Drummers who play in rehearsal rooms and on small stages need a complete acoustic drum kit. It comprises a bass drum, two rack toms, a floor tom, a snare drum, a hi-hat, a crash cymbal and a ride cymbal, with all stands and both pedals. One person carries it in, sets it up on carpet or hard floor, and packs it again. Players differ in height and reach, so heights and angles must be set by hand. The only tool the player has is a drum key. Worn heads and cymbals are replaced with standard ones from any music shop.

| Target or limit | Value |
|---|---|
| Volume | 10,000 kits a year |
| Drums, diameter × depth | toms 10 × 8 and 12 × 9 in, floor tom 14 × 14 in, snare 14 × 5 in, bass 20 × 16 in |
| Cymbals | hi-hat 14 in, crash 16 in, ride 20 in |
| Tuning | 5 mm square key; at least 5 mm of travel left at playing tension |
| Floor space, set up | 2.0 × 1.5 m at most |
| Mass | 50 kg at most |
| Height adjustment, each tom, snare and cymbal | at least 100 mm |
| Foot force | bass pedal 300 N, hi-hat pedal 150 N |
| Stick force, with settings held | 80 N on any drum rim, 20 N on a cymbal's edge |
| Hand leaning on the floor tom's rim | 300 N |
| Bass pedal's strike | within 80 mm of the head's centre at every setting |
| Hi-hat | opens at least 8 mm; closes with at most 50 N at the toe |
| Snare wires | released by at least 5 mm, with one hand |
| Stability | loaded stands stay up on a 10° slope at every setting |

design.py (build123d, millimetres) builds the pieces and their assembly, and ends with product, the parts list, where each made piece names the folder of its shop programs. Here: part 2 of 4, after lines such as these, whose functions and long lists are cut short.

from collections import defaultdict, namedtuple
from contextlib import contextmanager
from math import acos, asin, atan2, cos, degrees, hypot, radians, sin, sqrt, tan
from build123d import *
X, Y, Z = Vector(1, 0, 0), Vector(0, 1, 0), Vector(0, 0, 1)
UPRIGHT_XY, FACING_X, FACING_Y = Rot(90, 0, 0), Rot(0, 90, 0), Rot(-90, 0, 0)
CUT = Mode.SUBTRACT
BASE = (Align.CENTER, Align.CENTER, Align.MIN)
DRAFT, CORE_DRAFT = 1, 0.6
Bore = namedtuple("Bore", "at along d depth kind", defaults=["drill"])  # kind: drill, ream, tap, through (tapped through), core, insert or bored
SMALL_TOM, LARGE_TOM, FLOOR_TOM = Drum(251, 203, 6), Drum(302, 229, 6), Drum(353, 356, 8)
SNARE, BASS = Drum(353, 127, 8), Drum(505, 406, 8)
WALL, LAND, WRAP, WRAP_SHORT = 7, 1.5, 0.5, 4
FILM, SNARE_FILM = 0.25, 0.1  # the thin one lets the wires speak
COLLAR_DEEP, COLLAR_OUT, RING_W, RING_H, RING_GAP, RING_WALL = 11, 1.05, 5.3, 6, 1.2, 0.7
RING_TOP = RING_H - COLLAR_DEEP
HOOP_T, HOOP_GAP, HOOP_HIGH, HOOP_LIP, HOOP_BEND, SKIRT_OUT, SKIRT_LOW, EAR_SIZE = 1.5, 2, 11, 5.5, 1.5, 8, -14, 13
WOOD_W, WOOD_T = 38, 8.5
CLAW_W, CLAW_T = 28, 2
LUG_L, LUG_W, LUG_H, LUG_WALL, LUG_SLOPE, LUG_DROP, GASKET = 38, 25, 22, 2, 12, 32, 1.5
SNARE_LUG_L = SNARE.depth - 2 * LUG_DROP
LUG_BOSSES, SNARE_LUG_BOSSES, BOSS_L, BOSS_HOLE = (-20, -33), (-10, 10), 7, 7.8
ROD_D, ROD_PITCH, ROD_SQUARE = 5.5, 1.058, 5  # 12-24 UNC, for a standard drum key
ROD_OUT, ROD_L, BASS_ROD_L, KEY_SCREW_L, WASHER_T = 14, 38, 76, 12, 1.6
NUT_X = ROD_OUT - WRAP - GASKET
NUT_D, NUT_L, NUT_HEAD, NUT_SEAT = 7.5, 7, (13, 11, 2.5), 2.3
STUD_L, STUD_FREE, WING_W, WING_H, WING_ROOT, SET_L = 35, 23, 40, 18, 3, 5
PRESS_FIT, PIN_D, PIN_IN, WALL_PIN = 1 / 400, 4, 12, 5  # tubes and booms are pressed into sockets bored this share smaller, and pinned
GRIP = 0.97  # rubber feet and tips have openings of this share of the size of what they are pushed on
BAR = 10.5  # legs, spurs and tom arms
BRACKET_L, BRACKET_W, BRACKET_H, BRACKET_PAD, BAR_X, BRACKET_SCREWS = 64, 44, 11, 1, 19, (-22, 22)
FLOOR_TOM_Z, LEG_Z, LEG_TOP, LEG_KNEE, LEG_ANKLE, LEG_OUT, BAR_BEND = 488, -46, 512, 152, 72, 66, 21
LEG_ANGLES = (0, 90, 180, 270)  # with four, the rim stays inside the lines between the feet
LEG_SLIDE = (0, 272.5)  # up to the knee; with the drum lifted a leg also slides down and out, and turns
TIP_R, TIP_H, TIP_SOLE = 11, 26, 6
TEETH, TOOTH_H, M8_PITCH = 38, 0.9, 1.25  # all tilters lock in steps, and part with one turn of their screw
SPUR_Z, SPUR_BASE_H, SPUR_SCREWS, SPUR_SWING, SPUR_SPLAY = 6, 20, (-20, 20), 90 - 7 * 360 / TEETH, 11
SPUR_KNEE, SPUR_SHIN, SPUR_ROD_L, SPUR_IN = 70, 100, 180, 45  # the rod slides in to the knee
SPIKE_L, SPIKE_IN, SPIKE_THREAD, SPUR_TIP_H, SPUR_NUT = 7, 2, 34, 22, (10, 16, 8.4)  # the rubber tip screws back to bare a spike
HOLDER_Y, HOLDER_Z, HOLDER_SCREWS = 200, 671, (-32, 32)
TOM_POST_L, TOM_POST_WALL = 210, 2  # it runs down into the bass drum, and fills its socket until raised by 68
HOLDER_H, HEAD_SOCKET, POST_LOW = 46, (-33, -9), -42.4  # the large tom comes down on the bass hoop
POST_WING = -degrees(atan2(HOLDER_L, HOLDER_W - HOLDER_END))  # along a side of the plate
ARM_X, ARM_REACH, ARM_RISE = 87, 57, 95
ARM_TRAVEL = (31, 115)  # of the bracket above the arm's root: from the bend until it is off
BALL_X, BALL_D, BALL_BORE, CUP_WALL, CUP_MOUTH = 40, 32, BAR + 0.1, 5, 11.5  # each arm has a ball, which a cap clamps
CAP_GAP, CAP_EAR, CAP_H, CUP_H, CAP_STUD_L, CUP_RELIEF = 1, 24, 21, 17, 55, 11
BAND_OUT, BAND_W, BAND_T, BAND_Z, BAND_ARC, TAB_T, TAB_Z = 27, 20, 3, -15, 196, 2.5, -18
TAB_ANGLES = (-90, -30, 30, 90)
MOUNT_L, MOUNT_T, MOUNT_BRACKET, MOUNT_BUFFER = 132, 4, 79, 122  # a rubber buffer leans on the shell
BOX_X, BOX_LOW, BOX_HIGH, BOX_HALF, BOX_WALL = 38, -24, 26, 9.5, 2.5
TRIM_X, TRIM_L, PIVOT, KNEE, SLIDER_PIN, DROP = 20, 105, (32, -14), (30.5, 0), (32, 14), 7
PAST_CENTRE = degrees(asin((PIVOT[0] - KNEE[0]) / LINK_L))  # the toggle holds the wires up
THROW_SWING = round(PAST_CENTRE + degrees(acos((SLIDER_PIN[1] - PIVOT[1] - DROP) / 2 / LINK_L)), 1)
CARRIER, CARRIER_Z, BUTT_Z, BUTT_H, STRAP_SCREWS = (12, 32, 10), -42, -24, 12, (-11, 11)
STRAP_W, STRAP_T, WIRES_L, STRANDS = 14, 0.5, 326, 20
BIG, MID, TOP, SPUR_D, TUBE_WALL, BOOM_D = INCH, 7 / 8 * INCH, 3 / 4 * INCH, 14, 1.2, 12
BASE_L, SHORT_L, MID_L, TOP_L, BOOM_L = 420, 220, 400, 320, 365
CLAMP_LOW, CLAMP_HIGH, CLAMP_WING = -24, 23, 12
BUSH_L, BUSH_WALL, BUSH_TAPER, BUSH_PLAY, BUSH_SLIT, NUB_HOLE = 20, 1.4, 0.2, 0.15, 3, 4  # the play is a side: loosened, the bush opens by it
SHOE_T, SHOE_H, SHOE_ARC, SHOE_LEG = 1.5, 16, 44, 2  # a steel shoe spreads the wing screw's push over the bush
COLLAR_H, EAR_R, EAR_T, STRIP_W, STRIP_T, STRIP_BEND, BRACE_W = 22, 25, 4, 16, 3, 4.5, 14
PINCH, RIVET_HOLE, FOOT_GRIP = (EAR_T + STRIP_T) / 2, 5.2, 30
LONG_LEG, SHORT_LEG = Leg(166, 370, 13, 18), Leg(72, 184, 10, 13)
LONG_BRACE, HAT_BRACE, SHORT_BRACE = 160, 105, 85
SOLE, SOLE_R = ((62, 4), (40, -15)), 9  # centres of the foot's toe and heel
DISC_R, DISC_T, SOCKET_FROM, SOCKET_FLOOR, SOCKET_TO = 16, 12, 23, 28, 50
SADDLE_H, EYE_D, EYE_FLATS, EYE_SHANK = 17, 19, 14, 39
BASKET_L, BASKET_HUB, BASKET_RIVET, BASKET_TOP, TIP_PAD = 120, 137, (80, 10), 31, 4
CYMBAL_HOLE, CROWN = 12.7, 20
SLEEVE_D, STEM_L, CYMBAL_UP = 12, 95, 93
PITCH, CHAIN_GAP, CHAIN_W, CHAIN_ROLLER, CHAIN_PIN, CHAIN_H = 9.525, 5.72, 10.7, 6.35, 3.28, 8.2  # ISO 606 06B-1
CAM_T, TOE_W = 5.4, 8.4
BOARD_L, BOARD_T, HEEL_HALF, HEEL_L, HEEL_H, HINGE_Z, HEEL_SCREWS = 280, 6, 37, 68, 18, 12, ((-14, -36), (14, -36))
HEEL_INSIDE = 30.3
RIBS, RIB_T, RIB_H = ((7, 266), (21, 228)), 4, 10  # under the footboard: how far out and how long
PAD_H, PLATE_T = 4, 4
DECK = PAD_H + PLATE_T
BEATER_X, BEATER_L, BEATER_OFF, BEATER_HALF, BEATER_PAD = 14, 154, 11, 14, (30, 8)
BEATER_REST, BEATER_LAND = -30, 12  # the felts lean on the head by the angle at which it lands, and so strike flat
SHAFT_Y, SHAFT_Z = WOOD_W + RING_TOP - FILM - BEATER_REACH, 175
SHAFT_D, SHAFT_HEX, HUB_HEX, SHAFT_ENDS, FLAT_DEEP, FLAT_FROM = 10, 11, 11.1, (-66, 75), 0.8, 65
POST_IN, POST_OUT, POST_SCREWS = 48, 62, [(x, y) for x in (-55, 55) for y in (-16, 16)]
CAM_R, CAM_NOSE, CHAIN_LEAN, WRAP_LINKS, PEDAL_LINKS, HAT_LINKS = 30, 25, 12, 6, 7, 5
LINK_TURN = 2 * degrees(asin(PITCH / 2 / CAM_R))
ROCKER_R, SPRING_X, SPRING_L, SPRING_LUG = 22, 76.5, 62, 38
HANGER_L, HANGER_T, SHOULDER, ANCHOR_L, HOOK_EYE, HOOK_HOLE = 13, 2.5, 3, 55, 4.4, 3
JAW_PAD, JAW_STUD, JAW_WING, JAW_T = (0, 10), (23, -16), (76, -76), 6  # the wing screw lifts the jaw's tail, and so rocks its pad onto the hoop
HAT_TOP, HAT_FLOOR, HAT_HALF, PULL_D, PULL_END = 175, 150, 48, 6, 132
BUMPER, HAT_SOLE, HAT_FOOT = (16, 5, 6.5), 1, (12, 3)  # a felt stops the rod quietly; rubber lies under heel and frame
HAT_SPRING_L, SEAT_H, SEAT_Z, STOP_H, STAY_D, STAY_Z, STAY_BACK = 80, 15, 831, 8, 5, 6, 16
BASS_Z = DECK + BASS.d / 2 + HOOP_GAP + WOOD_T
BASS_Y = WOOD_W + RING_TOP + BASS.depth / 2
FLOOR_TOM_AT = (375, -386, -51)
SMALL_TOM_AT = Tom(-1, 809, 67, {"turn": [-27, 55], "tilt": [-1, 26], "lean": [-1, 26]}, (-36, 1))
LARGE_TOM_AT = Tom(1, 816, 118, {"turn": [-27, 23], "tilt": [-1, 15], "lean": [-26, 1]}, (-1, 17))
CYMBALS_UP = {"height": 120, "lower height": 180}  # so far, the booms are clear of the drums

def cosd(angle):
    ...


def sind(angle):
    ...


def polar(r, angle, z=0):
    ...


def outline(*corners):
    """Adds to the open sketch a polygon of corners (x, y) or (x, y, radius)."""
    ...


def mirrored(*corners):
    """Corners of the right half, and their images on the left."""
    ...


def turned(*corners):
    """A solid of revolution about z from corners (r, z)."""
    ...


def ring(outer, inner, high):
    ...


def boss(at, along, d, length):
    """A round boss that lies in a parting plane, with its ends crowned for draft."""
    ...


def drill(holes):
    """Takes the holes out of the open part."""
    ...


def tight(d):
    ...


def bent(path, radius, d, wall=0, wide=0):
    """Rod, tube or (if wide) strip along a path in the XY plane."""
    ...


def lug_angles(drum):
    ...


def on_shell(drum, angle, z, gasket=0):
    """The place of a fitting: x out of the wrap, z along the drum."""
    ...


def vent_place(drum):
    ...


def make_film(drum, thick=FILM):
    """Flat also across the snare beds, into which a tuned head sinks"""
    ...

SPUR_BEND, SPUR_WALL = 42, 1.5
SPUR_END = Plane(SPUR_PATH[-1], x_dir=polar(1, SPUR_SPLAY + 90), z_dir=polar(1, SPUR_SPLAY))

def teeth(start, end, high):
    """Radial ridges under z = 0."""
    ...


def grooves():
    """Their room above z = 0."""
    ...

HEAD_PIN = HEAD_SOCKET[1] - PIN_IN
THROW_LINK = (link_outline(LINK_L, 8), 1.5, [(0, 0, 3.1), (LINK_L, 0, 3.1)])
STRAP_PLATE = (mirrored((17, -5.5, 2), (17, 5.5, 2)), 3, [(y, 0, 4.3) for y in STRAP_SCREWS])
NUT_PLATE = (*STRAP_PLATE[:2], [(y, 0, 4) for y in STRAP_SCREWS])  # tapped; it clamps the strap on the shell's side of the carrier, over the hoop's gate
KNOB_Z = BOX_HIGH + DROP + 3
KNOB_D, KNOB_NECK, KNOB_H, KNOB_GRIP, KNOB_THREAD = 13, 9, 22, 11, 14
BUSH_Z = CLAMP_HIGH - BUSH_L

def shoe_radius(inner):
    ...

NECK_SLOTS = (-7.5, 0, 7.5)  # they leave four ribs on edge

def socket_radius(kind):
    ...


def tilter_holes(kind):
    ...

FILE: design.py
def make_tilter(kind, holes=None):
    """Half of a tilter: a toothed disc on a socket; the half with the grooves is tapped. The snare's have wide, deep necks"""
    mid, r, heavy = DISC_T / 2, socket_radius(kind), kind.neck > 10
    rib = min(r - (1 if heavy else 2), kind.neck + 1)
    with BuildPart() as tilter:
        add(turned((0, 0), (DISC_R - 0.09, 0), (DISC_R, mid), (DISC_R - 0.09, DISC_T, 2), (0, DISC_T)))
        add(Pos(0, 0, mid) * Rot(0, 90, 0) * turned((0, 12), (5.5, 13), (5.5, SOCKET_FROM - 2), (r, SOCKET_FROM + 2), (r, SOCKET_TO - r / 35), (0, SOCKET_TO)))
        with BuildSketch(Plane.XY.offset(mid)):
            outline((6 if heavy else 10, -kind.neck), (SOCKET_FLOOR - 1, -rib), (SOCKET_FLOOR - 1, rib), (6 if heavy else 10, kind.neck))
        extrude(amount=mid - 0.2 if heavy else 4.2, both=True, taper=DRAFT)
        add(turned((7.2, 0), (12.8, 0), (12.4, 8.5, 1), (7.6, 8.5, 1)), mode=CUT)
        with BuildSketch(Plane.XY.offset(mid if heavy else 8.5)):
            with Locations([(SOCKET_FROM - 2.5, y) for y in (NECK_SLOTS if heavy else (0,))]):
                SlotOverall(9, 2.4 if heavy else 5.5)
        extrude(amount=-20, both=heavy, taper=-DRAFT, mode=CUT)
        add(grooves(), mode=CUT) if kind.grooved else add(teeth(13, DISC_R - 0.5, TOOTH_H))
        drill(tilter_holes(kind) if holes is None else holes)
    return tilter.part


SADDLE_HOLES, SADDLE_PARTING = [Bore((0, 0, 0), Z, 8.3, 4)], 2


def make_saddle(holes=SADDLE_HOLES):
    """The eye bolt draws the boom into its groove"""
    with BuildPart() as saddle:
        add(turned((0, 0), (DISC_R - 0.05, 0), (DISC_R, SADDLE_PARTING), (DISC_R - 0.2, SADDLE_H - 1), (0, SADDLE_H - 1)))
        with Locations((0, 0, SADDLE_H + 0.1)):
            Cylinder(BOOM_D / 2 + 0.1, 40, rotation=(0, 90, 0), mode=CUT)
        with BuildSketch(Plane.XY.offset(SADDLE_H)):
            RectangleRounded(EYE_FLATS + 0.7, EYE_D + 0.7, 1)
        extrude(amount=4 - SADDLE_H, taper=DRAFT, mode=CUT)
        with BuildSketch():
            with PolarLocations(11.2, 2):
                SlotOverall(11, 3.4, rotation=90)
        extrude(amount=8, taper=2, mode=CUT)
        add(grooves(), mode=CUT)
        drill(holes)
    return saddle.part


EYE_HOLES = [Bore((EYE_D / 2, 0, 0), -X, BOOM_D + 0.1, EYE_D)]


def make_eye_bolt(holes=EYE_HOLES):
    r = EYE_D / 2
    with BuildPart() as bolt:
        add(turned((0, -r - EYE_SHANK), (4, -r - EYE_SHANK), (4, -r), (r, -r), (r, r - 2), (r - 2, r), (0, r)))
        Box(EYE_FLATS, EYE_D + 1, 200, mode=Mode.INTERSECT)
        drill(holes)
    return bolt.part


CYMBAL_SEAT_HOLES = [Bore((0, 0, -8), Z, 8, 40, "tap")]


def make_cymbal_seat(holes=CYMBAL_SEAT_HOLES):
    """"""
    with BuildPart() as seat:
        add(turned((0, -8), (6.2, -8), (6.5, -3), (18, -2.5), (18, 0), (SLEEVE_D / 2, 0), (SLEEVE_D / 2 - 0.3, 24), (0, 24)))
        drill(holes)
    return seat.part


def make_felt(size):
    return ring(size[0], SLEEVE_D, size[1])


def make_cymbal(cymbal, hole=CYMBAL_HOLE):
    """The crown's top lies on z = 0. Pressed and polished"""
    with BuildPart() as part:
        with BuildSketch(Plane.XZ):
            with BuildLine() as line:
                Line((hole / 2, 0), (CROWN, 0))
                RadiusArc((CROWN, 0), (cymbal.bell, -cymbal.bell_h), 1.6 * cymbal.bell)
                RadiusArc((cymbal.bell, -cymbal.bell_h), (cymbal.d / 2, -cymbal.height), 4 * cymbal.d)
                fillet(line.vertices().sort_by(Axis.X)[1:3], 8)
                offset(amount=cymbal.t, side=Side.RIGHT)
            make_face()
        revolve(axis=Axis.Z)
    return part.part


HOOP_OUT = SNARE.d / 2 + SKIRT_OUT + HOOP_T
UPRIGHT, UPRIGHT_W, UPRIGHT_H = HOOP_OUT + TIP_PAD - EAR_R, 12, 36
BASKET_ARM = ([(-7, -8, 6), (UPRIGHT + UPRIGHT_W, BASKET_TOP - 14, 10), (UPRIGHT + UPRIGHT_W, BASKET_TOP + UPRIGHT_H, 5),
               (UPRIGHT, BASKET_TOP + UPRIGHT_H, 5), (UPRIGHT, BASKET_TOP), (UPRIGHT - 28, BASKET_TOP, 20), (-7, 7, 6)], EAR_T,
              [(0, 0, RIVET_HOLE), (BASKET_RIVET[0] - EAR_R, BASKET_RIVET[1], RIVET_HOLE)])


def make_basket_tip():
    with BuildPart() as tip:
        with BuildSketch(Plane.XZ):
            outline((-22, 0), (16, 0), (16, 42, 8), (-TIP_PAD, 42, 6), (-TIP_PAD, TIP_PAD), (-22, TIP_PAD))
        extrude(amount=9, both=True)
        with Locations((UPRIGHT_W / 2, 0, 0)):
            Box(GRIP * UPRIGHT_W, GRIP * EAR_T, UPRIGHT_H, align=BASE, mode=CUT)
    return tip.part


BASKET_NUT_HOLES = [Bore((0, 0, 16), -Z, 12, 16, "through")]


def make_basket_nut(holes=BASKET_NUT_HOLES):
    """Lifts the runner, whose braces close the arms on the hoop."""
    with BuildPart() as nut:
        add(turned((0, 0), (9.6, 0), (10, 10), (19.5, 10), (20, 0), (24.03, 0), (24, 2.5), (22.9, 2.5), (22.5, 13, 1.5), (10.5, 13), (10.4, 16), (0, 16)))
        with PolarLocations(22, 12):
            Cone(2, 1.6, 11, align=BASE)
        drill(holes)
    return nut.part


# ---------------------------------------------------------------- pedals
BOARD = mirrored((HEEL_HALF, 10, 3), (29, 72, 150), (43, 188, 110), (19, 250, 30), (13, BOARD_L - 6.5, 5))
BOARD_HOLES = [*[Bore((side * 30, 0, 0), -side * X, 5.2, 12) for side in (1, -1)], Bore((TOE_W / 2, BOARD_L, 0), -X, 3.2, TOE_W)]
GRIPS = [(112 + 11 * k, wide) for k, wide in enumerate((22, 34, 44, 52, 56, 58, 56, 50, 42, 32, 22))]


def board_ribs():
    ribs = []
    for x, end in RIBS:
        with BuildPart() as rib:
            with BuildSketch(Plane.XY.offset(-BOARD_T / 2)):
                with Locations((0, 12)):
                    Rectangle(RIB_T, end - 12, align=(Align.CENTER, Align.MIN))
            extrude(amount=-RIB_H, taper=3)
            with BuildSketch(Plane.YZ):
                outline((12, -BOARD_T / 2), (60, -BOARD_T / 2 - RIB_H + 0.1, 60), (end - 50, -BOARD_T / 2 - RIB_H + 0.1, 60), (end, -BOARD_T / 2))
            extrude(amount=RIB_T, both=True, mode=Mode.INTERSECT)
        ribs += [Pos(side * x, 0, 0) * rib.part for side in (1, -1)]
    return ribs


def make_footboard(holes=BOARD_HOLES):
    half = BOARD_T / 2
    with BuildPart() as board:
        with BuildSketch() as plan:
            outline(*BOARD)
        extrude(amount=half, both=True, taper=CORE_DRAFT)
        with BuildSketch(Plane.XY.offset(half)):
            add(offset(plan.sketch, -3.5, mode=Mode.PRIVATE))
        extrude(amount=-1, mode=CUT)
        with BuildSketch(Plane.XY.offset(half - 1)):
            for y, wide in GRIPS:
                with Locations((0, y)):
                    SlotOverall(wide, 4)
        extrude(amount=1.5)
        with BuildSketch(Plane.XY.offset(half - 1)):  # the rim parts the tread from the toe
            with Locations((0, 236)):
                SlotOverall(46, 3.5)
        extrude(amount=1)
        add(board_ribs())
        for x, y, wide, knuckle in ((-29.5, 0, 10, 11), (19.5, 0, 10, 11), (-TOE_W / 2, BOARD_L, TOE_W, 9)):
            add(boss((x, y, 0), X, knuckle, wide))
            with Locations((x + wide / 2, y + (-5 if y else 6), 0)):
                Box(wide - 0.6, 12, BOARD_T - 0.4)
        drill(holes)
    return board.part


HEEL_HOLES = [*[Bore((side * HEEL_HALF, 0, HINGE_Z), -side * X, 4.97, 8, "ream") for side in (1, -1)],
              *[Bore((side * HEEL_HALF, -STAY_BACK, STAY_Z), -side * X, STAY_D + 0.2, 8) for side in (1, -1)],
              *[Bore((x, y, 0), Z, 5, 10, "tap") for x, y in HEEL_SCREWS]]


def make_heel(holes=HEEL_HOLES):
    back = 6 - HEEL_L
    with BuildPart() as heel:
        with BuildSketch():
            outline(*mirrored((HEEL_HALF, back, 26), (HEEL_HALF, 6, 2)))
        extrude(amount=HEEL_H, taper=1.5)
        with BuildSketch():
            outline(*mirrored((HEEL_INSIDE, back + 3.5, 22), (HEEL_INSIDE, 12, 1)))
        extrude(amount=HEEL_H - 3, taper=DRAFT, mode=CUT)
        with Locations((0, 1, HEEL_H - 3)):
            Box(60, 16, 3, align=BASE, mode=CUT)
        with Locations([(x, y, 0) for x, y in HEEL_SCREWS]):
            Cone(4.6, 5, HEEL_H - 2, align=BASE)
        with BuildSketch(Plane.XY.offset(HEEL_H)):
            for k, wide in enumerate((16, 28, 36, 28, 16)):
                with Locations((0, -16 - 8 * k)):
                    SlotOverall(wide, 3.5)
        extrude(amount=1)
        drill(holes)
    return heel.part


def make_chain(pins):
    """Bought roller chain through these pins, in the YZ plane; an outer link at an end is open for a rivet."""
    with BuildPart() as chain:
        for k, (a, b) in enumerate(zip(pins, pins[1:])):
            start, thick = (CHAIN_GAP / 2, 1.4) if k % 2 else (CHAIN_W / 2 - 1, 1)
            for side in (1, -1):
                with BuildSketch(Plane.YZ.offset(side * start)):
                    SlotCenterPoint(((a[0] + b[0]) / 2, (a[1] + b[1]) / 2), b, CHAIN_H)
                extrude(amount=side * thick)
        ends = [pins[0]] if len(pins) % 2 else [pins[0], pins[-1]]
        for pin in pins:
            with Locations(Pos(0, *pin) * FACING_X):
                if pin in ends:
                    Cylinder(CHAIN_PIN / 2 + 0.03, CHAIN_W, mode=CUT)
                else:
                    Cylinder(CHAIN_PIN / 2, 12.5)
                    Cylinder(CHAIN_ROLLER / 2, CHAIN_GAP)
    return chain.part


def hanging(links):
    return [(0, -k * PITCH) for k in range(links + 1)]


WRAP_PINS = [tuple(polar(CAM_R, CAM_NOSE + k * LINK_TURN))[:2] for k in range(WRAP_LINKS, -1, -1)]
NOSE = WRAP_PINS[-1]
TOE = (SHAFT_Y + NOSE[0] - PEDAL_LINKS * PITCH * sind(CHAIN_LEAN), SHAFT_Z + NOSE[1] - PEDAL_LINKS * PITCH * cosd(CHAIN_LEAN))
PEDAL_SLOPE = degrees(asin((TOE[1] - DECK - HINGE_Z) / BOARD_L))
PEDAL_HINGE = TOE[0] - BOARD_L * cosd(PEDAL_SLOPE)
HAT_SLOPE = degrees(asin((PULL_END - HAT_LINKS * PITCH - HAT_SOLE - HINGE_Z) / BOARD_L))
HAT_HINGE = -BOARD_L * cosd(HAT_SLOPE)
PLATE_SIDE = [(32, PEDAL_HINGE - 50, 18), (70, -100, 20), (70, -6, 10), (30, 30, 10)]
PLATE_EAR = [(66, -112, 20), (86, -90, 8), (86, -64, 8), (70, -54, 8)]
BASE_PLATE = ([PLATE_SIDE[0], *PLATE_EAR, *mirrored(*PLATE_SIDE)[2:]], PLATE_T,
              [*[(x, SHAFT_Y + y, 5.5) for x, y in POST_SCREWS], *[(x, PEDAL_HINGE + y, 5.5) for x, y in HEEL_SCREWS], (*JAW_STUD, 6.4)])
JAW = ([(-12, 22, 8), (-12, 0, 8), (8, -14, 10), (16, -56, 15), (66, -90, 10), (90, -90, 8), (90, -66, 8), (42, -48, 10), (42, -10, 10), (12, 22, 8)], JAW_T,
       [(*JAW_STUD, 7), (*JAW_WING, 8)])
HEEL_SOLE = (mirrored((HEEL_HALF, 6 - HEEL_L, 26), (HEEL_HALF, -24, 2)), HAT_SOLE)
BEARING = (18.99, 5)  # M7 seat for a 6800 ball bearing
AXLE, SEAT_OUT, FOOT_H, FOOT_STOCK = SHAFT_Z - DECK, POST_OUT + 1, 6.5, 0.6
FRAME_HOLES = [*[Bore((side * SEAT_OUT, 0, AXLE), -side * X, *size) for side in (1, -1) for size in ((16.5, 16, "core"), (*BEARING, "bored"))],
               Bore((SPRING_X, 0, SPRING_LUG + 6), -Z, 6.5, 6), *[Bore((x, y, 0), Z, 5, FOOT_H, "through") for x, y in POST_SCREWS]]


def make_pedal_frame(holes=FRAME_HOLES, faced=True):
    middle, wide = (POST_IN + POST_OUT) / 2, POST_OUT - POST_IN
    with BuildPart() as frame:
        with BuildSketch(Plane.XZ):
            outline(*mirrored((POST_IN, AXLE - 22, 8), (POST_IN, 2), (POST_OUT, 2), (POST_OUT, AXLE - 8), (POST_IN, AXLE - 8), (POST_IN, AXLE - 15.5)))
        extrude(amount=9, both=True, taper=DRAFT)
        with BuildSketch(Plane.XZ):
            with Locations([(side * middle, (FOOT_H - FOOT_STOCK) / 2) for side in (1, -1)]):
                Rectangle(wide - 3, FOOT_H + FOOT_STOCK)
        extrude(amount=22, both=True, taper=DRAFT)
        with BuildSketch(Plane.XZ):
            outline((POST_OUT - 2, SPRING_LUG), (SPRING_X + 8, SPRING_LUG), (SPRING_X + 8, SPRING_LUG + 6), (POST_OUT - 2, SPRING_LUG + 6))
        extrude(amount=8, both=True, taper=CORE_DRAFT)
        add([boss((x, 0, AXLE), X, 27, wide + 2) for x in (POST_IN - 1, -SEAT_OUT)])
        with BuildSketch(Plane.XZ.offset(-9)):
            with Locations([(side * middle, AXLE / 2 - 4) for side in (1, -1)]):
                RectangleRounded(wide - 6, AXLE - 22, 2)
        extrude(amount=14, taper=2, mode=CUT)
        if faced:
            split(bisect_by=Plane.XY)
        drill(holes)
    return frame.part


CLIP_GROOVE, HEX_END = (8, 1.1), SEAT_OUT - BEARING[1] - 0.2

def hexagon(flats, turn=0):
    """Corners of a hexagon with a flat toward this angle."""
    return [tuple(polar(flats / 2 / cosd(30), turn + 30 + 60 * k))[:2] for k in range(6)]


def make_shaft():
    """Along z: a hexagon that drives cam and beater, between round journals. The rocker's flat faces +y."""
    r, (left, right), (root, wide) = SHAFT_D / 2, SHAFT_ENDS, CLIP_GROOVE
    with BuildPart() as shaft:
        add(turned((0, left), (r, left), (r, -SEAT_OUT - wide), (root / 2, -SEAT_OUT - wide), (root / 2, -SEAT_OUT), (r, -SEAT_OUT), (r, right), (0, right)))
        with BuildSketch():
            outline(*hexagon(SHAFT_HEX, 90))
        extrude(amount=HEX_END, both=True)
        with Locations((0, r, FLAT_FROM)):
            Box(SHAFT_D, 2 * FLAT_DEEP, right - FLAT_FROM, align=BASE, mode=CUT)
    return shaft.part


FLAT_WAY = Vector(0, cosd(180 - BEATER_REST), sind(180 - BEATER_REST))
CAM_HEX, HOLDER_HEX = hexagon(HUB_HEX, -BEATER_REST), hexagon(HUB_HEX)
CAM_HOLES = [Bore((-16, 0, 0), X, HUB_HEX - 0.1, 19), Bore((3, *WRAP_PINS[0]), -X, 3.1, 6), Bore(FLAT_WAY * 10 - X * 10, -FLAT_WAY, 5, 7, "tap")]

def make_cam(holes=CAM_HOLES, socket=CAM_HEX):
    """The chain lies on its rim; a set screw takes up the hexagon's play"""
    tail = CAM_NOSE + WRAP_LINKS * LINK_TURN + 8
    with BuildPart() as cam:
        with BuildSketch(Plane.YZ):
            Circle(CAM_R - CHAIN_ROLLER / 2)
            Polygon((0, 0), *[tuple(polar(3 * CAM_R, a))[:2] for a in (CAM_NOSE, 90, tail)], align=None, mode=Mode.INTERSECT)
            Circle(10.5)
            with Locations(WRAP_PINS[0]):
                Circle(4.6)
        extrude(amount=CAM_T / 2, both=True)
        add(Rot(0, -90, 0) * turned((0, 0), (10, 0), (9.7, 16), (0, 16)))
        drill(holes)
        if socket:
            with BuildSketch(Plane.YZ):
                outline(*socket)
            extrude(amount=20, both=True, mode=CUT)
    return cam.part


BEATER_SCREW = 22
HOLDER_HOLES = [Bore((6.5, 0, 0), -X, HUB_HEX - 0.1, 13), Bore((0, -10.5, 0), Y, 5, 7, "through"),
                Bore((0, BEATER_OFF, 30), -Z, 6.1, 38), Bore((0, 0, BEATER_SCREW), Y, ROD_D, BEATER_OFF + 6.5, "through")]
ROCKER_HOLES = [Bore((6, 0, 0), -X, SHAFT_D + 0.1, 12), Bore((0, 0, -10.5), Z, ROD_D, 7, "through"), Bore((6, 0, ROCKER_R), -X, 5, 12, "through"),
                Bore((6, 0, 12), -X, 5, 12, "core")]


def make_beater_holder(holes=HOLDER_HOLES, socket=HOLDER_HEX):
    """The beater's rod passes in front of the shaft, so that it can be set higher or lower."""
    with BuildPart() as holder:
        with BuildSketch(Plane.YZ):
            Circle(10.5)
            outline((0, -6), (BEATER_OFF + 6.5, -6, 2), (BEATER_OFF + 6.5, 30, 2), (0, 30, 2), (0, 16, 1), (4.5, 14, 2), (4.5, 0))
        extrude(amount=6.5, both=True, taper=DRAFT)
        drill(holes)
        if socket:
            with BuildSketch(Plane.YZ):
                outline(*socket)
            extrude(amount=20, both=True, mode=CUT)
    return holder.part


def make_rocker(holes=ROCKER_HOLES):
    with BuildPart() as rocker:
        with BuildSketch(Plane.YZ):
            Circle(10.5)
            outline(*mirrored((6, 0), (6, ROCKER_R + 6, 5)))
        extrude(amount=5, both=True, taper=DRAFT)
        for z, r in ((0, 6.4), (ROCKER_R, 4.2)):  # the hub bears on the inner ring only
            with Locations((0, 0, z)):
                Cylinder(r, 12, rotation=(0, 90, 0))
        drill(holes)
    return rocker.part


HANGER = (mirrored((4, -HANGER_L - HOOK_EYE, 3.5), (4, -9), (7, -4, 3), (7, 7, 6.5)), HANGER_T, [(0, 0, 6.2), (0, -HANGER_L, HOOK_HOLE)])
BEATER_HOLES = [Bore((0, 0, -8), Z, 6, 18, "tap")]
BEATER_ROD_L, BEATER_THREAD = BEATER_L + 8, 26


def make_beater_head(holes=BEATER_HOLES):
    lean = tan(radians(BEATER_LAND))
    with BuildPart() as head:
        for less, mode in ((0, Mode.ADD), (2.5, CUT)):
            with BuildPart(mode=mode) as form:
                for z in (-20, 22 - less):
                    with BuildSketch(Plane.XY.offset(z)):
                        RectangleRounded(48 - 2 * less - z / 40, 2 * (BEATER_HALF - less - z * lean), 8 - less)
                loft(ruled=True)
                fillet(form.edges().group_by(Axis.Z)[-1], 5 - less)
        add(turned((0, -8), (4.6, -8), (5, 20), (0, 20)))
        for z, thick in ((-8, 1.3), (20, 1.9)):  # ribs take the blow from the felts to the rod
            with BuildSketch(Plane.XY.offset(z)):
                Rectangle(thick, 2 * (BEATER_HALF - 2 - z * lean))
        loft(ruled=True)
        drill(holes)
    return head.part


BEATER_FELT = (mirrored((BEATER_PAD[0] / 2, -BEATER_PAD[0] / 2, 10), (BEATER_PAD[0] / 2, BEATER_PAD[0] / 2, 2)), BEATER_PAD[1])
HAT_SOCKET = 18
HAT_FRAME_HOLES = [Bore((0, 0, HAT_TOP), -Z, tight(BIG), HAT_SOCKET, "bored"), Bore((0, 0, HAT_FLOOR), Z, PULL_D + 0.3, 8),
                   Bore((0, 18, HAT_TOP - HAT_SOCKET + PIN_IN), -Y, PIN_D, 7),
                   *[Bore((side * (HAT_HALF + 1), 0, HAT_SOLE + STAY_Z), -side * X, STAY_D + 0.2, 18) for side in (1, -1)]]


def make_hat_frame(holes=HAT_FRAME_HOLES):
    with BuildPart() as frame:
        with BuildSketch(Plane.XZ):
            outline(*mirrored((HAT_HALF, HAT_FOOT[1], 2), (HAT_HALF, HAT_TOP - 6, 26)))
        extrude(amount=8, both=True, taper=DRAFT)
        with BuildSketch(Plane.XZ):
            outline(*mirrored((HAT_HALF - 7, HAT_FOOT[1] + 7, 4), (HAT_HALF - 7, HAT_TOP - 13, 19)))
        extrude(amount=8, both=True, taper=-DRAFT, mode=CUT)
        add(boss((0, 0, HAT_FLOOR), Z, 35.6, HAT_TOP - HAT_FLOOR))
        add([boss((side * (HAT_HALF + 1), 0, HAT_SOLE + STAY_Z), -side * X, 2 * STAY_Z, 18) for side in (1, -1)])
        drill(holes)
    return frame.part


STAY_PATH = [(HAT_HALF - 9, 0), (HAT_HALF + 9, 0), (HEEL_HALF + 11, HAT_HINGE - STAY_BACK), (HEEL_HALF - 15, HAT_HINGE - STAY_BACK)]
STAY_BEND, STAY_THREAD = 7.5, 18


def make_stay():
    return bent(STAY_PATH, STAY_BEND, STAY_D)


PULL_EYE, COLLAR_PIN = 5, 2.5
PULL_LOW = PULL_END - PULL_EYE
ROD_COLLARS = (HAT_TOP - HAT_SOCKET + HAT_SPRING_L, HAT_FLOOR - BUMPER[1] - STOP_H)
PULL_HOLES = [Bore((PULL_D / 2, 0, PULL_EYE), -X, 3.1, PULL_D), *[Bore((0, PULL_D / 2, z + STOP_H / 2 - PULL_LOW), -Y, COLLAR_PIN, PULL_D) for z in ROD_COLLARS]]
STOP_D, STOP_BORE = 16, PULL_D + 0.1
STOP_HOLES = [Bore((0, STOP_D / 2, STOP_H / 2), -Y, COLLAR_PIN, STOP_D)]


def make_rod_collar():
    """Pinned to the rod: one rides on the spring inside the tube, one carries the felt that stops it under the frame"""
    with BuildPart() as collar:
        add(ring(STOP_D, STOP_BORE, STOP_H))
        drill(STOP_HOLES)
    return collar.part


TILT_X, SEAT_SCREW, SEAT_SOCKET = 20, 12, 20
HAT_TUBE_HOLES = [Bore((0, MID / 2, MID_L - SEAT_SCREW), -Y, 2.3, 3)]
HAT_SEAT_HOLES = [Bore((0, 0, -SEAT_SOCKET), Z, MID + 0.1, SEAT_SOCKET, "core"), Bore((0, 0, 37), -Z, PULL_D + 0.3, 37, "core"), Bore((TILT_X, 0, -2), Z, 5, 15, "tap"),
                  Bore((0, 14, -SEAT_SCREW), -Y, 3.1, 4)]


def make_hat_seat(holes=HAT_SEAT_HOLES):
    with BuildPart() as seat:
        add(turned((0, -SEAT_SOCKET), (13.6, -SEAT_SOCKET), (14, 0), (26, SEAT_H - 3), (26.1, SEAT_H), (0, SEAT_H)))
        add(Pos(TILT_X, 0, 0) * turned((0, -2), (4.5, -2), (4.8, 12), (0, 12)))
        add(turned((6, 2.5), (13, 2.5), (23.3, SEAT_H - 2.2), (23.5, SEAT_H), (5.9, SEAT_H)), mode=CUT)
        add(turned((0, SEAT_H), (5.9, SEAT_H), (5.6, 37), (0, 37)))
        drill(holes)
    return seat.part


SEAT_WASHER = (52, 12.5, 1.5)
CLUTCH_D, CLUTCH_L, CLUTCH_THREAD, CLUTCH_NECK, CLUTCH_RELIEF, CLUTCH_BORE = 22, 83, 55, 59, 9.6, PULL_D + 0.2
CLUTCH_NUT = (18, 12, 6)  # knurled, and jammed in pairs by hand
CLUTCH_HOLES = [Bore((CLUTCH_D / 2, 0, (CLUTCH_NECK + CLUTCH_L) / 2), -X, 8, CLUTCH_D, "through")]


def make_clutch():
    bore, r, relief = CLUTCH_BORE / 2, CLUTCH_D / 2, CLUTCH_RELIEF / 2
    with BuildPart() as clutch:
        add(turned((bore, 0), (5, 0), (6, 1), (6, CLUTCH_THREAD), (relief, CLUTCH_THREAD), (relief, CLUTCH_NECK), (r, CLUTCH_NECK), (r, CLUTCH_L), (bore, CLUTCH_L)))
        drill(CLUTCH_HOLES)
    return clutch.part


# ---------------------------------------------------------------- bought parts
def make_screw(d, length, head=0, high=0):
    top = [(head / 2, 0), (head / 2, high / 3), (head / 4, high), (0, high)] if head else [(0, 0)]
    return turned((0, -length), (d / 2, -length), (d / 2, 0), *top)


def make_nut(d, flats, high):
    with BuildPart() as nut:
        with BuildSketch():
            RegularPolygon(flats / 2, 6, major_radius=False)
            Circle(d / 2, mode=CUT)
        extrude(amount=high)
    return nut.part


def make_rivet(d, grip):
    r, head = d / 2, [(0.87 * d, 0), (0.6 * d, 0.42 * d), (0, 0.6 * d)]
    return turned(*[(x, -grip - z) for x, z in reversed(head)], (r, -grip), (r, 0), *head)


def make_pad(d, high):
    return turned((0, -high), (d / 2 - 0.4 * high, -high), (d / 2, 0), (0, 0))


def make_roll_pin(d, length):
    return ring(d, 0.6 * d, length)


def make_tube_plug():
    """Its three fins bend in the tube's bore"""
    bore = BIG / 2 - TUBE_WALL
    fins = [corner for z in (3, 6.5, 10) for corner in ((bore - 1.5, z), (bore + 0.4, z), (bore + 0.4, z + 0.8), (bore - 1.5, z + 0.8))]
    return turned((0, -1.5), (BIG / 2, -1.5, 1), (BIG / 2, 0), (bore - 1.5, 0), *fins, (bore - 1.5, 12), (bore - 3, 12), (bore - 3, 0), (0, 0))


def make_clip():
    with BuildPart() as clip:
        add(ring(16, CLIP_GROOVE[0], 1))
        with Locations((8, 0, 0)):
            Box(16, 6.5, 4, mode=CUT)
    return clip.part


def make_spring_anchor():
    with BuildPart() as anchor:
        add(make_screw(6, ANCHOR_L))
        with GridLocations(6, 0, 2, 1):
            Box(3, 6, 20, mode=CUT)
        drill([Bore((3, 0, -HOOK_EYE), -X, HOOK_HOLE, 6)])
    return anchor.part


def make_shoulder_screw():
    return turned((0, -9.5), (2.5, -9.5), (2.5, 0), (3, 0), (3, SHOULDER), (5, SHOULDER), (5, SHOULDER + 4.5), (0, SHOULDER + 4.5))


def make_snare_side_head():
    return make_film(SNARE, SNARE_FILM) + Pos(0, 0, -COLLAR_DEEP) * ring(SNARE.d + 2 * (RING_GAP + RING_W), SNARE.d + 2 * RING_GAP, RING_H)


WIRES_Z = -SNARE.depth / 2 - SNARE_FILM - 0.8
THROW_STRAP, BUTT_STRAP = (TRIM_X - CARRIER[0] / 2 - STRAP_T, CARRIER_Z, 6.5), (BUTT_H, BUTT_Z, 15.5)
GATE_SILL = (SKIRT_OUT + HOOP_T - WRAP + 0.15, -SNARE.depth / 2 - RING_TOP - 0.2)


def make_strap(x, z, straight):
    """From its clamp, over the hoop's round shoulder and through the gate, to the wires."""
    x, low = x + STRAP_T / 2, WIRES_Z - 0.8 - STRAP_T / 2
    return bent([(x, z + 8), (x, z - straight), GATE_SILL, (0.5, low), (-25, low)], 3, STRAP_T, wide=STRAP_W)


def make_snare_wires():
    """With the strap that goes to the butt"""
    with BuildPart() as wires:
        with Locations((0, 0, WIRES_Z)):
            with GridLocations(WIRES_L - 15, 0, 2, 1):
                Box(15, 3 * STRANDS + 2, 1.6)
            with GridLocations(0, 3, 1, STRANDS):
                Cylinder(0.7, WIRES_L - 20, rotation=(0, 90, 0))
        add(on_shell(SNARE, 0, 0) * Rot(90, 0, 0) * make_strap(*BUTT_STRAP))
    return wires.part


# ---------------------------------------------------------------- putting it together
places, bodies = defaultdict(list), {"set": []}
joins, joints, stops, loops, springs, slings = [], [], [], [], [], []
order, riding = [[]], ["set"]


def point(spot, *xyz):
    return list((spot * Pos(Vector(*xyz))).position) if xyz else list(spot.position)


def heading(spot, way):
    return list(Vector(point(spot, way)) - spot.position)


def facing(at, out):
    """A place whose z points out; its x is upright where it can be."""
    return Plane(at, x_dir=X if abs(Vector(out).Z) > 0.99 or abs(Vector(out).X) < 1e-9 < abs(Vector(out).Z) else Z, z_dir=out).location


def place(piece, spot):
    places[piece].append(spot)
    bodies[riding[-1]].append(name := f"{piece}-{len(places[piece])}")
    return name


def put(piece, *spots, way=Z, far=40, path=()):
    """One step: these copies come from `way` in the first one's own axes."""
    names = [place(piece, spot) for spot in spots]
    move = {"path": [heading(spots[0], leg) for leg in path]} if path else {"from": heading(spots[0], way), "travel": far}
    order[-1].append({"put": names, **move})
    return names[0] if len(names) == 1 else names


@contextmanager
def group(spot=Pos(), way=Z, far=60):
    """What is put inside is built aside first."""
    order.append([])
    yield
    steps = order.pop()
    name = f"{next(step['put'][0] for step in reversed(steps) if 'put' in step).lstrip('@')} group"
    order[-1] += [{"group": name, "steps": steps}, {"put": ["@" + name], "from": heading(spot, way), "travel": far}]


@contextmanager
def moving(name, kind, spot, axis, span=None, **more):
    """What is put inside moves as one on this joint."""
    joint = {"name": name, "type": kind, "on": riding[-1], "moves": name, "at": point(spot), "axis": heading(spot, axis), **more}
    joints.append(joint | ({"range": span if isinstance(span, dict) else list(span)} if span else {}))
    bodies[name] = []
    riding.append(name)
    yield joints[-1]
    riding.pop()


@contextmanager
def on_body(name):
    riding.append(name)
    yield
    riding.pop()


def stop(joint, at, *between):
    stops.append({"joint": joint, "at": at, "between": list(between)})


def wing_screw(tip, spin=0):
    with group(tip, far=30):
        stud = put("Wing stud", tip * Pos(0, 0, STUD_L))
        joins.append([put("Wing", tip * Rot(0, 0, spin) * Pos(0, 0, STUD_FREE)), stud, "overmould"])
    return stud


def set_screw(tip):
    return put("Set screw", tip * Pos(0, 0, SET_L), far=12)


def press(inner, outer, pin, spot):
    """A pressed joint and its roll pin, whose inner end lies at this spot."""
    pin = put(pin, spot)
    joins.extend([*pair, "press"] for pair in ((inner, outer), (pin, outer), (pin, inner)))


def in_socket(tilter, length):
    """The place of a tube or rod whose top end lies in a tilter's socket."""
    return tilter * Plane((SOCKET_FLOOR + length, 0, DISC_T / 2), x_dir=Z, z_dir=-X).location


def pin_socket(inner, outer, tilter, length):
    press(inner, outer, f"Roll pin {length}", tilter * Pos(SOCKET_FLOOR + PIN_IN, 0, DISC_T / 2 - length / 2))


def shell_screws(piece, drum, spot, rows, washer):
    inside = drum.d / 2 - sqrt((drum.d / 2 - WALL) ** 2 - (washer / 2) ** 2) + WRAP
    put(piece, *[spot * Pos(-inside, 0, z) * Rot(0, -90, 0) for z in rows])


def fit_shell(name, drum, at):
    shell = put(f"{name} shell", at)
    for sheet in ("wrap", "wrap patch") if drum == BASS else ("wrap",):
        joins.append([put(f"{name} {sheet}", at, far=drum.depth), shell, "glue"])  # it is rolled on, not slid
    joins.append([put("Vent", at * on_shell(drum, *vent_place(drum)) * FACING_X), shell, "stake"])
    double = drum == SNARE
    for angle in lug_angles(drum):
        for flip in (0,) if double else (0, 180):
            seat = at * on_shell(drum, angle, 0) * Rot(flip, 0, 0) * Pos(0, 0, 0 if double else drum.depth / 2 - LUG_DROP)
            lug = seat * Pos(GASKET, 0, 0)
            with group(lug, X, 20):
                put("Snare lug" if double else "Lug", lug)
                for end in [Rot(turn, 0, 0) * Pos(0, 0, SNARE_LUG_L / 2) for turn in (0, 180)] if double else [Pos()]:
                    put("Swivel nut", lug * end * Pos(NUT_X, 0, -NUT_SEAT), path=[-Z * (NUT_L + 0.1), -X * 30])
                put("Snare gasket" if double else "Gasket", lug, way=-X, far=20)
            shell_screws("Lug screw", drum, seat, SNARE_LUG_BOSSES if double else LUG_BOSSES, 12)


def fit_heads(drum, at, films):
    inch, names = round(drum.d / 25.4), []
    for flip, finish in zip((0, 180), films):
        edge = at * Rot(flip, 0, 0) * Pos(0, 0, drum.depth / 2)
        if finish:
            with group(edge):
                channel, film = put(f"Head ring {inch}", edge * Pos(0, 0, -COLLAR_DEEP)), put(f"{finish} film {inch}", edge)
                order[-1].append({"put": [resin := place(f"Potting {inch}", edge)], "in_place": "poured"})
                joins.extend([resin, piece, "glue"] for piece in (channel, film))
        else:
            film = put("Snare side head", edge)
        seat = RING_TOP + (WOOD_W + CLAW_T if drum == BASS else HOOP_T)
        rods = [edge * Rot(0, 0, angle) * Pos(drum.d / 2 + ROD_OUT, 0, seat) for angle in lug_angles(drum)]
        if drum == BASS:
            hoop = put("Bass hoop", edge * Pos(0, 0, RING_TOP))
            put("Claw", *[rod * Pos(0, 0, -CLAW_T) * UPRIGHT_XY for rod in rods], way=Y)
        else:
            hoop = put("Snare side hoop" if drum == SNARE and flip else f"Hoop {inch}", edge)
        put("Washer", *rods)
        put("Bass rod" if drum == BASS else "Tension rod", *[rod * Pos(0, 0, WASHER_T) for rod in rods], far=90)
        names.append((film, hoop))
    return names


def bracket_wing(spot):
    return wing_screw(spot * facing((BAR_X, BAR / 2, 0), Y))


def pin_wall(tube, casting, end, d, wall=TUBE_WALL):
    press(tube, casting, f"Roll pin {WALL_PIN}", end * facing((d / 2 - wall, 0, -PIN_IN), X))


def fit_clamp(size, outer, inner, end, tube):
    """The inner tube slides in the bush, and can also be turned in it"""
    r = shoe_radius(inner)
    pin_wall(tube, clamp := put(f"{size} clamp", end), end, outer)
    put(f"{size} shoe", end * Pos(r, 0, CLAMP_WING) * Rot(0, degrees(BUSH_TAPER / BUSH_L), 0) * Pos(-r, 0, 0), far=25)
    joins.append([bush := put(f"{size} bush", end * Pos(0, 0, BUSH_Z), far=25), clamp, "snap"])
    return clamp, bush


def clamp_wing(inner, end, spin=0):
    return wing_screw(end * facing((shoe_radius(inner) + SHOE_T, 0, CLAMP_WING), X), spin)


def tilter_wing(tilter, spin=0):
    return wing_screw(tilter * Pos(0, 0, DISC_T - STUD_FREE), spin)


def ratchet(name, spot, span, **after):
    """A toothed tilter: its lock is backed off a turn, the teeth part along z, and it swings."""
    first = {f"{name} lock": 360, f"{name}.slide": M8_PITCH} | after
    return moving(name, "turn-slide", spot, Z, {"slide": [0, M8_PITCH], "turn": list(span)}, after=first)


def lock(name, spot, engaged):
    return moving(f"{name} lock", "screw", spot, Z, (0, 360 * engaged / M8_PITCH), pitch=M8_PITCH, comes_out=True)


def plug_tube(tube, foot):
    joins.append([put("Tube plug", foot, way=-Z, far=20), tube, "press"])

def fit_tripod(at, leg, slope, brace_name, brace_l, finish="Leg", wing=0):
    top = max((leg.end + u) * sind(slope) - v * cosd(slope) for u, v in SOLE) + SOLE_R
    rise = acos(leg.mid * cosd(slope) / brace_l)
    low = top - leg.mid * sind(slope) - brace_l * sin(rise)
    lower, upper = at * Pos(0, 0, low) * Rot(180, 0, 0), at * Pos(0, 0, top) * Rot(0, 0, wing)
    put(f"{finish} collar", lower, way=-Z, far=BASE_L + 30)
    put("Collar screw", lower * facing((-BIG / 2 - 10, 0, 0), -X))
    put("Leg collar", upper, far=BASE_L)
    wing_screw(upper * facing((-BIG / 2, 0, 0), -X), 90)
    for angle in (0, 120, 240):
        side = at * Rot(0, 0, angle)
        hip, root = side * Pos(EAR_R, EAR_T / 2, top) * Rot(0, slope, 0), side * Pos(EAR_R, 0, low)
        put(brace_name, root * Rot(0, -degrees(rise), 0) * FACING_Y, way=X, far=30)
        put("Short rivet", root * Pos(0, EAR_T, 0) * FACING_Y, far=14)
        strips = [put("Long leg" if leg == LONG_LEG else "Short leg", hip * Rot(turn, 0, 0), way=X, far=30) for turn in (0, 180)]
        put("Leg rivet", *[hip * Pos(u, EAR_T / 2 + STRIP_T, 0) * FACING_Y for u in (0, leg.mid)], far=14)
        foot = put("Stand foot", hip * Pos(leg.end, 0, 0), way=X)
        joins.extend([foot, strip, "press"] for strip in strips)

def fit_floor_tom():
    x, y, turn = FLOOR_TOM_AT
    at = Pos(x, y, FLOOR_TOM_Z) * Rot(0, 0, turn)
    with group(way=-Y, far=700):
        fit_shell("Floor tom", FLOOR_TOM, at)
        seats, brackets = [at * on_shell(FLOOR_TOM, angle, LEG_Z) for angle in LEG_ANGLES], []
        for seat in seats:
            put("Bracket gasket", seat * Plane.YZ.location)
            brackets.append(put("Bracket", seat * Pos(BRACKET_PAD, 0, 0), way=X))
            shell_screws("Shell screw", FLOOR_TOM, seat, BRACKET_SCREWS, 14)
        fit_heads(FLOOR_TOM, at, ("Coated", "Clear"))
        for seat, bracket in zip(seats, brackets):
            floor = seat * Pos(BRACKET_PAD + BAR_X, 0, -FLOOR_TOM_Z - LEG_Z)
            name = f"floor leg {len(places['Floor leg']) + 1}"
            with moving(name, "slide", floor * Pos(0, 0, FLOOR_TOM_Z + LEG_Z), Z, LEG_SLIDE) as joint:
                leg = put("Floor leg", floor * UPRIGHT_XY, way=-Y, far=250)
                joins.append([put("Leg tip", floor * Pos(LEG_OUT, 0, 0), way=-Z), leg, "press"])
            joint["holds_by"] = [bracket_wing(seat * Pos(BRACKET_PAD, 0, 0)), leg]
            stop(name, LEG_SLIDE[1], leg, bracket)


def fit_rack_tom(name, drum, tom):
    out, head = drum.d / 2 + BAND_OUT + BAND_T, Pos(0, HOLDER_Y, HOLDER_Z)
    top = Pos(tom.side * ARM_X, HOLDER_Y, tom.edge) * Rot(0, 0, tom.turn) * Pos(-out - MOUNT_T - BAR_X, 0, 0)
    plate = top * Pos(out, 0, BAND_Z + BAND_W / 2)
    bracket = plate * Pos(MOUNT_T, 0, -MOUNT_BRACKET) * Rot(180 * (tom.side > 0), 0, 0)
    buffer = plate * Pos(0, 0, -MOUNT_BUFFER) * FACING_X
    axle = head * Rot(0, 0, 180 * (tom.side < 0))
    tilt = f"{name.lower()} tilt"
    ball = axle * Pos(BALL_X, 0, 0)
    with moving(tilt, "ball", ball, X, tom.ball, after={"tom height": 50}) as joint:
        with group():
            arm = put("Tom arm", axle * Pos(ARM_X, 0, 0) * UPRIGHT_XY)
            joins.append([knob := put("Arm ball", ball * FACING_X, way=-Z, far=50), arm, "weld"])  # TIG plug weld in the ball's far mouth
        with on_body("tom height"):
            joint["holds_by"] = [put("Ball cap", ball), knob]
            front, back = (head * Pos(tom.side * BALL_X, y, CAP_H) for y in (-CAP_EAR, CAP_EAR))
            put("Cap screw", front)
            joins.append([put("Cap stud", back * Pos(0, 0, CAP_STUD_L - CAP_H - CUP_H), far=60), "Holder head-1", "glue"])  # thread locker
            put("Tilter washer", back)
            put("Wing nut", back * Pos(0, 0, WASHER_T))
        at, upright = top * Pos(0, 0, -drum.depth / 2), Pos(point(bracket, BAR_X, 0, 0))
        span = {"slide": [HOLDER_Z + z - upright.position.Z for z in ARM_TRAVEL], "turn": list(tom.swivel)}
        with moving(f"{name.lower()} swivel", "turn-slide", upright, Z, span, comes_out=True) as swivel, group(far=350):
            fit_shell(name, drum, at)
            with group(far=170):
                band = put(f"{name} band", top * Pos(0, 0, BAND_Z) * Rot(0, 0, -BAND_ARC / 2))
                rods = [top * Rot(0, 0, angle) * Pos(drum.d / 2 + ROD_OUT, 0, 0) for angle in TAB_ANGLES]
                welded = [*put("Mount tab", *[rod * Pos(0, 0, TAB_Z) for rod in rods]), put("Mount plate", plate * Plane.YZ.location)]
                joins.extend([piece, band, "weld"] for piece in welded)  # MIG fillets
                put("Isolator", *rods)
                stop(f"{swivel['name']}.slide", span["slide"][0], put("Bracket", bracket, way=X), arm)
                put("Mount screw", *[bracket * Pos(-MOUNT_T, 0, z) * Rot(0, -90, 0) for z in BRACKET_SCREWS])
                put("Buffer screw", buffer * Pos(0, 0, MOUNT_T))
                put("Buffer", buffer, way=-Z)
            fit_heads(drum, at, ("Coated", "Clear"))
        with on_body(swivel["name"]):
            swivel["holds_by"] = [bracket_wing(bracket), arm]


def fit_spur(base, side):
    name, face = "right spur" if side > 0 else "left spur", Vector(point(base, SPUR_BASE_H, 0, 0))
    tilter = Plane(face, x_dir=(0, sind(SPUR_SWING), -cosd(SPUR_SWING)), z_dir=side * X).location
    tube = tilter * Pos(0, 0, DISC_T / 2) * UPRIGHT_XY
    end = tube * SPUR_END.location
    down = -heading(end, Z)[2]
    sole = (end.position.Z - 2 - (TIP_R - 2) * sqrt(1 - down**2)) / down + 2  # the tip's rounded rim touches the floor
    with group(tilter):  # with the stands moved away it also swings round on its teeth and folds
        half, shin = put("Spur tilter", tilter), put("Spur tube", tube, way=X)
        pin_socket(shin, half, tilter, 22)
        pin_wall(shin, put("Spur clamp", end), end, SPUR_D, SPUR_WALL)
        with moving(name, "slide", end, -Z, (0, SPUR_IN)) as length:  # off the floor it also pulls out
            rod = put("Spur rod", end * Pos(0, 0, sole - SPIKE_IN - SPUR_ROD_L), far=90)
            tip = end * Pos(0, 0, sole) * Rot(180, 0, 0)
            put("Spur lock nut", tip * Pos(0, 0, SPUR_TIP_H), way=-Z)
            with group(tip, -Z):
                joins.append([put("Spur tip", tip), put("Spur nut", tip * Pos(0, 0, SPUR_TIP_H - SPUR_NUT[2])), "overmould"])
        length["holds_by"] = [wing_screw(end * facing((BAR / 2, 0, CLAMP_WING), X)), rod]
        stop(name, SPUR_IN, rod, shin)
    tilter_wing(tilter)


def fit_bass():
    at = Plane((0, BASS_Y, BASS_Z), x_dir=Z, z_dir=-Y).location
    with group(far=700):
        fit_shell("Bass", BASS, at)
        holder = Pos(0, HOLDER_Y, BASS_Z + BASS.d / 2 + WRAP)
        put("Holder base", holder)
        shell_screws("Shell screw", BASS, at * on_shell(BASS, 0, BASS_Y - HOLDER_Y), HOLDER_SCREWS, 14)
        bases = [at * on_shell(BASS, angle, SPUR_Z) for angle in (90, 270)]
        for base in bases:
            put("Spur base", base, way=X)
            shell_screws("Shell screw", BASS, base, SPUR_SCREWS, 14)
        (batter, _), _ = fit_heads(BASS, at, ("Clear", "Black"))
        for base, side in zip(bases, (-1, 1)):
            fit_spur(base, side)
    head = Pos(0, HOLDER_Y, HOLDER_Z)
    foot = head * Pos(0, 0, HEAD_SOCKET[1] - TOM_POST_L) * Rot(0, 0, 90)
    span = (POST_LOW, holder.position.Z + HOLDER_H - foot.position.Z)
    raised = {f"{unit} {tube}": far for unit in ("crash", "ride") for tube, far in CYMBALS_UP.items()}
    with moving("tom height", "slide", holder, Z, span, comes_out=True, after=raised) as joint, group(far=TOM_POST_L):  # the post also turns
        post = put("Tom post", foot)
        press(post, put("Holder head", head), "Roll pin 32", head * facing((0, -16, HEAD_PIN), Y))
    joint["holds_by"] = [wing_screw(holder * facing(polar(MID / 2, POST_WING, 32), polar(1, POST_WING)), 50), post]
    with on_body("tom height"):
        fit_rack_tom("Small tom", SMALL_TOM, SMALL_TOM_AT)
        fit_rack_tom("Large tom", LARGE_TOM, LARGE_TOM_AT)
    stop("tom height", POST_LOW, "Hoop 12-2", "Bass hoop-1")
    return batter


def fit_snare(at):
    fit_shell("Snare", SNARE, at)
    box, butt = at * on_shell(SNARE, 180, 0), at * on_shell(SNARE, 0, 0)
    pivot, knee, pin = (box * Pos(x, 0, z) for x, z in (PIVOT, KNEE, SLIDER_PIN))
    with group(box, X):
        body = put("Throw body", box)
        with group(box, X):
            with moving("throw-off", "hinge", pivot, Y, (0, THROW_SWING)) as joint:
                lever = put("Throw lever", box)
                joint["holds_by"] = "hand"  # the pull of the wires holds it past centre against the body
                with moving("throw link", "hinge", knee, Y):
                    for y in (2.1, -2.1 - THROW_LINK[1]):
                        put("Throw link", knee * Pos(0, y, 0) * Rot(0, PAST_CENTRE - 90, 0) * FACING_Y, way=Z if y > 0 else -Z)
                    put("Link rivet", knee * Pos(0, 3.6, 0) * FACING_Y)
            with moving("snare lift", "slide", pin, Z):
                put("Throw slider", box)
                put("Link rivet", pin * Pos(0, 3.6, 0) * FACING_Y)
        put("Pivot rivet", pivot * Pos(0, BOX_HALF, 0) * FACING_Y)
        loops.append({"between": ["throw link", "snare lift"], "at": point(pin), "axis": heading(pin, Y)})
        with on_body("snare lift"):
            rod = put("Trim rod", box * Pos(TRIM_X, 0, KNOB_Z + KNOB_THREAD - 1), far=110)  # it screws in the slider to tighten the wires
            knob = put("Knob", box * Pos(TRIM_X, 0, KNOB_Z))
            joins.append([knob, rod, "glue"])  # thread locker
            carrier = box * Pos(TRIM_X, 0, CARRIER_Z)
            put("Lock nut", carrier * Pos(0, 0, CARRIER[2] / 2 + 0.3), way=-Z)  # the rod turns freely in the carrier
            put("Strap carrier", carrier, way=-Z)
            put("Lock nut", carrier * Rot(180, 0, 0) * Pos(0, 0, CARRIER[2] / 2))
    for end in (0, THROW_SWING):
        stop("throw-off", end, lever, body)
    shell_screws("Lug screw", SNARE, box, SNARE_LUG_BOSSES, 12)
    put("Butt", butt * Pos(0, 0, BUTT_Z), way=X)
    shell_screws("Lug screw", SNARE, butt * Pos(0, 0, BUTT_Z), SNARE_LUG_BOSSES, 12)
    _, (_, hoop) = fit_heads(SNARE, at, ("Coated", None))
    unit = [place("Snare wires", at), place("Throw strap", box * UPRIGHT_XY)]
    order[-1].append({"put": unit, "in_place": "threaded"})
    slings.append([unit[1], riding[-1], "snare lift"])
    clamp = butt * Pos(BUTT_STRAP[0] + STRAP_T, 0, BUTT_STRAP[1])
    put("Strap plate", clamp * Plane.YZ.location)
    put("Strap screw", *[clamp * Pos(STRAP_PLATE[1], y, 0) * FACING_X for y in STRAP_SCREWS])
    with on_body("snare lift"):
        put("Nut plate", box * Pos(THROW_STRAP[0] - NUT_PLATE[1], 0, CARRIER_Z) * Plane.YZ.location, way=X, far=40)
        put("Carrier screw", *[carrier * Pos(CARRIER[0] / 2, y, 0) * FACING_X for y in STRAP_SCREWS])
    return hoop


def fit_basket(axis, screw):
    rivet_z, rise = BASKET_HUB + BASKET_RIVET[1], acos((BASKET_RIVET[0] - EAR_R) / SHORT_BRACE)
    runner_z, tips = rivet_z - SHORT_BRACE * sin(rise), []
    put("Basket nut", axis * Pos(0, 0, runner_z - COLLAR_H / 2 - 16), far=110)
    put("Basket runner", axis * Pos(0, 0, runner_z) * Rot(180, 0, 0), way=-Z, far=90)
    joins.append([put("Basket hub", axis * Pos(0, 0, BASKET_HUB)), screw, "glue"])  # thread locker
    for angle in (0, 120, 240):
        side = axis * Rot(0, 0, angle) * Pos(EAR_R, 0, 0)
        arm = put("Basket arm", side * Pos(0, 0, BASKET_HUB) * UPRIGHT_XY, way=X)
        put("Short brace", side * Pos(0, 0, runner_z) * Rot(0, -degrees(rise), 0) * FACING_Y, far=12)
        pins = (0, BASKET_HUB), (0, runner_z), (BASKET_RIVET[0] - EAR_R, rivet_z)
        put("Short rivet", *[side * Pos(r, EAR_T, z) * FACING_Y for r, z in pins], far=14)
        tips.append(put("Basket tip", side * Pos(UPRIGHT, -EAR_T / 2, BASKET_HUB + BASKET_TOP)))
        joins.append([tips[-1], arm, "press"])
    return tips
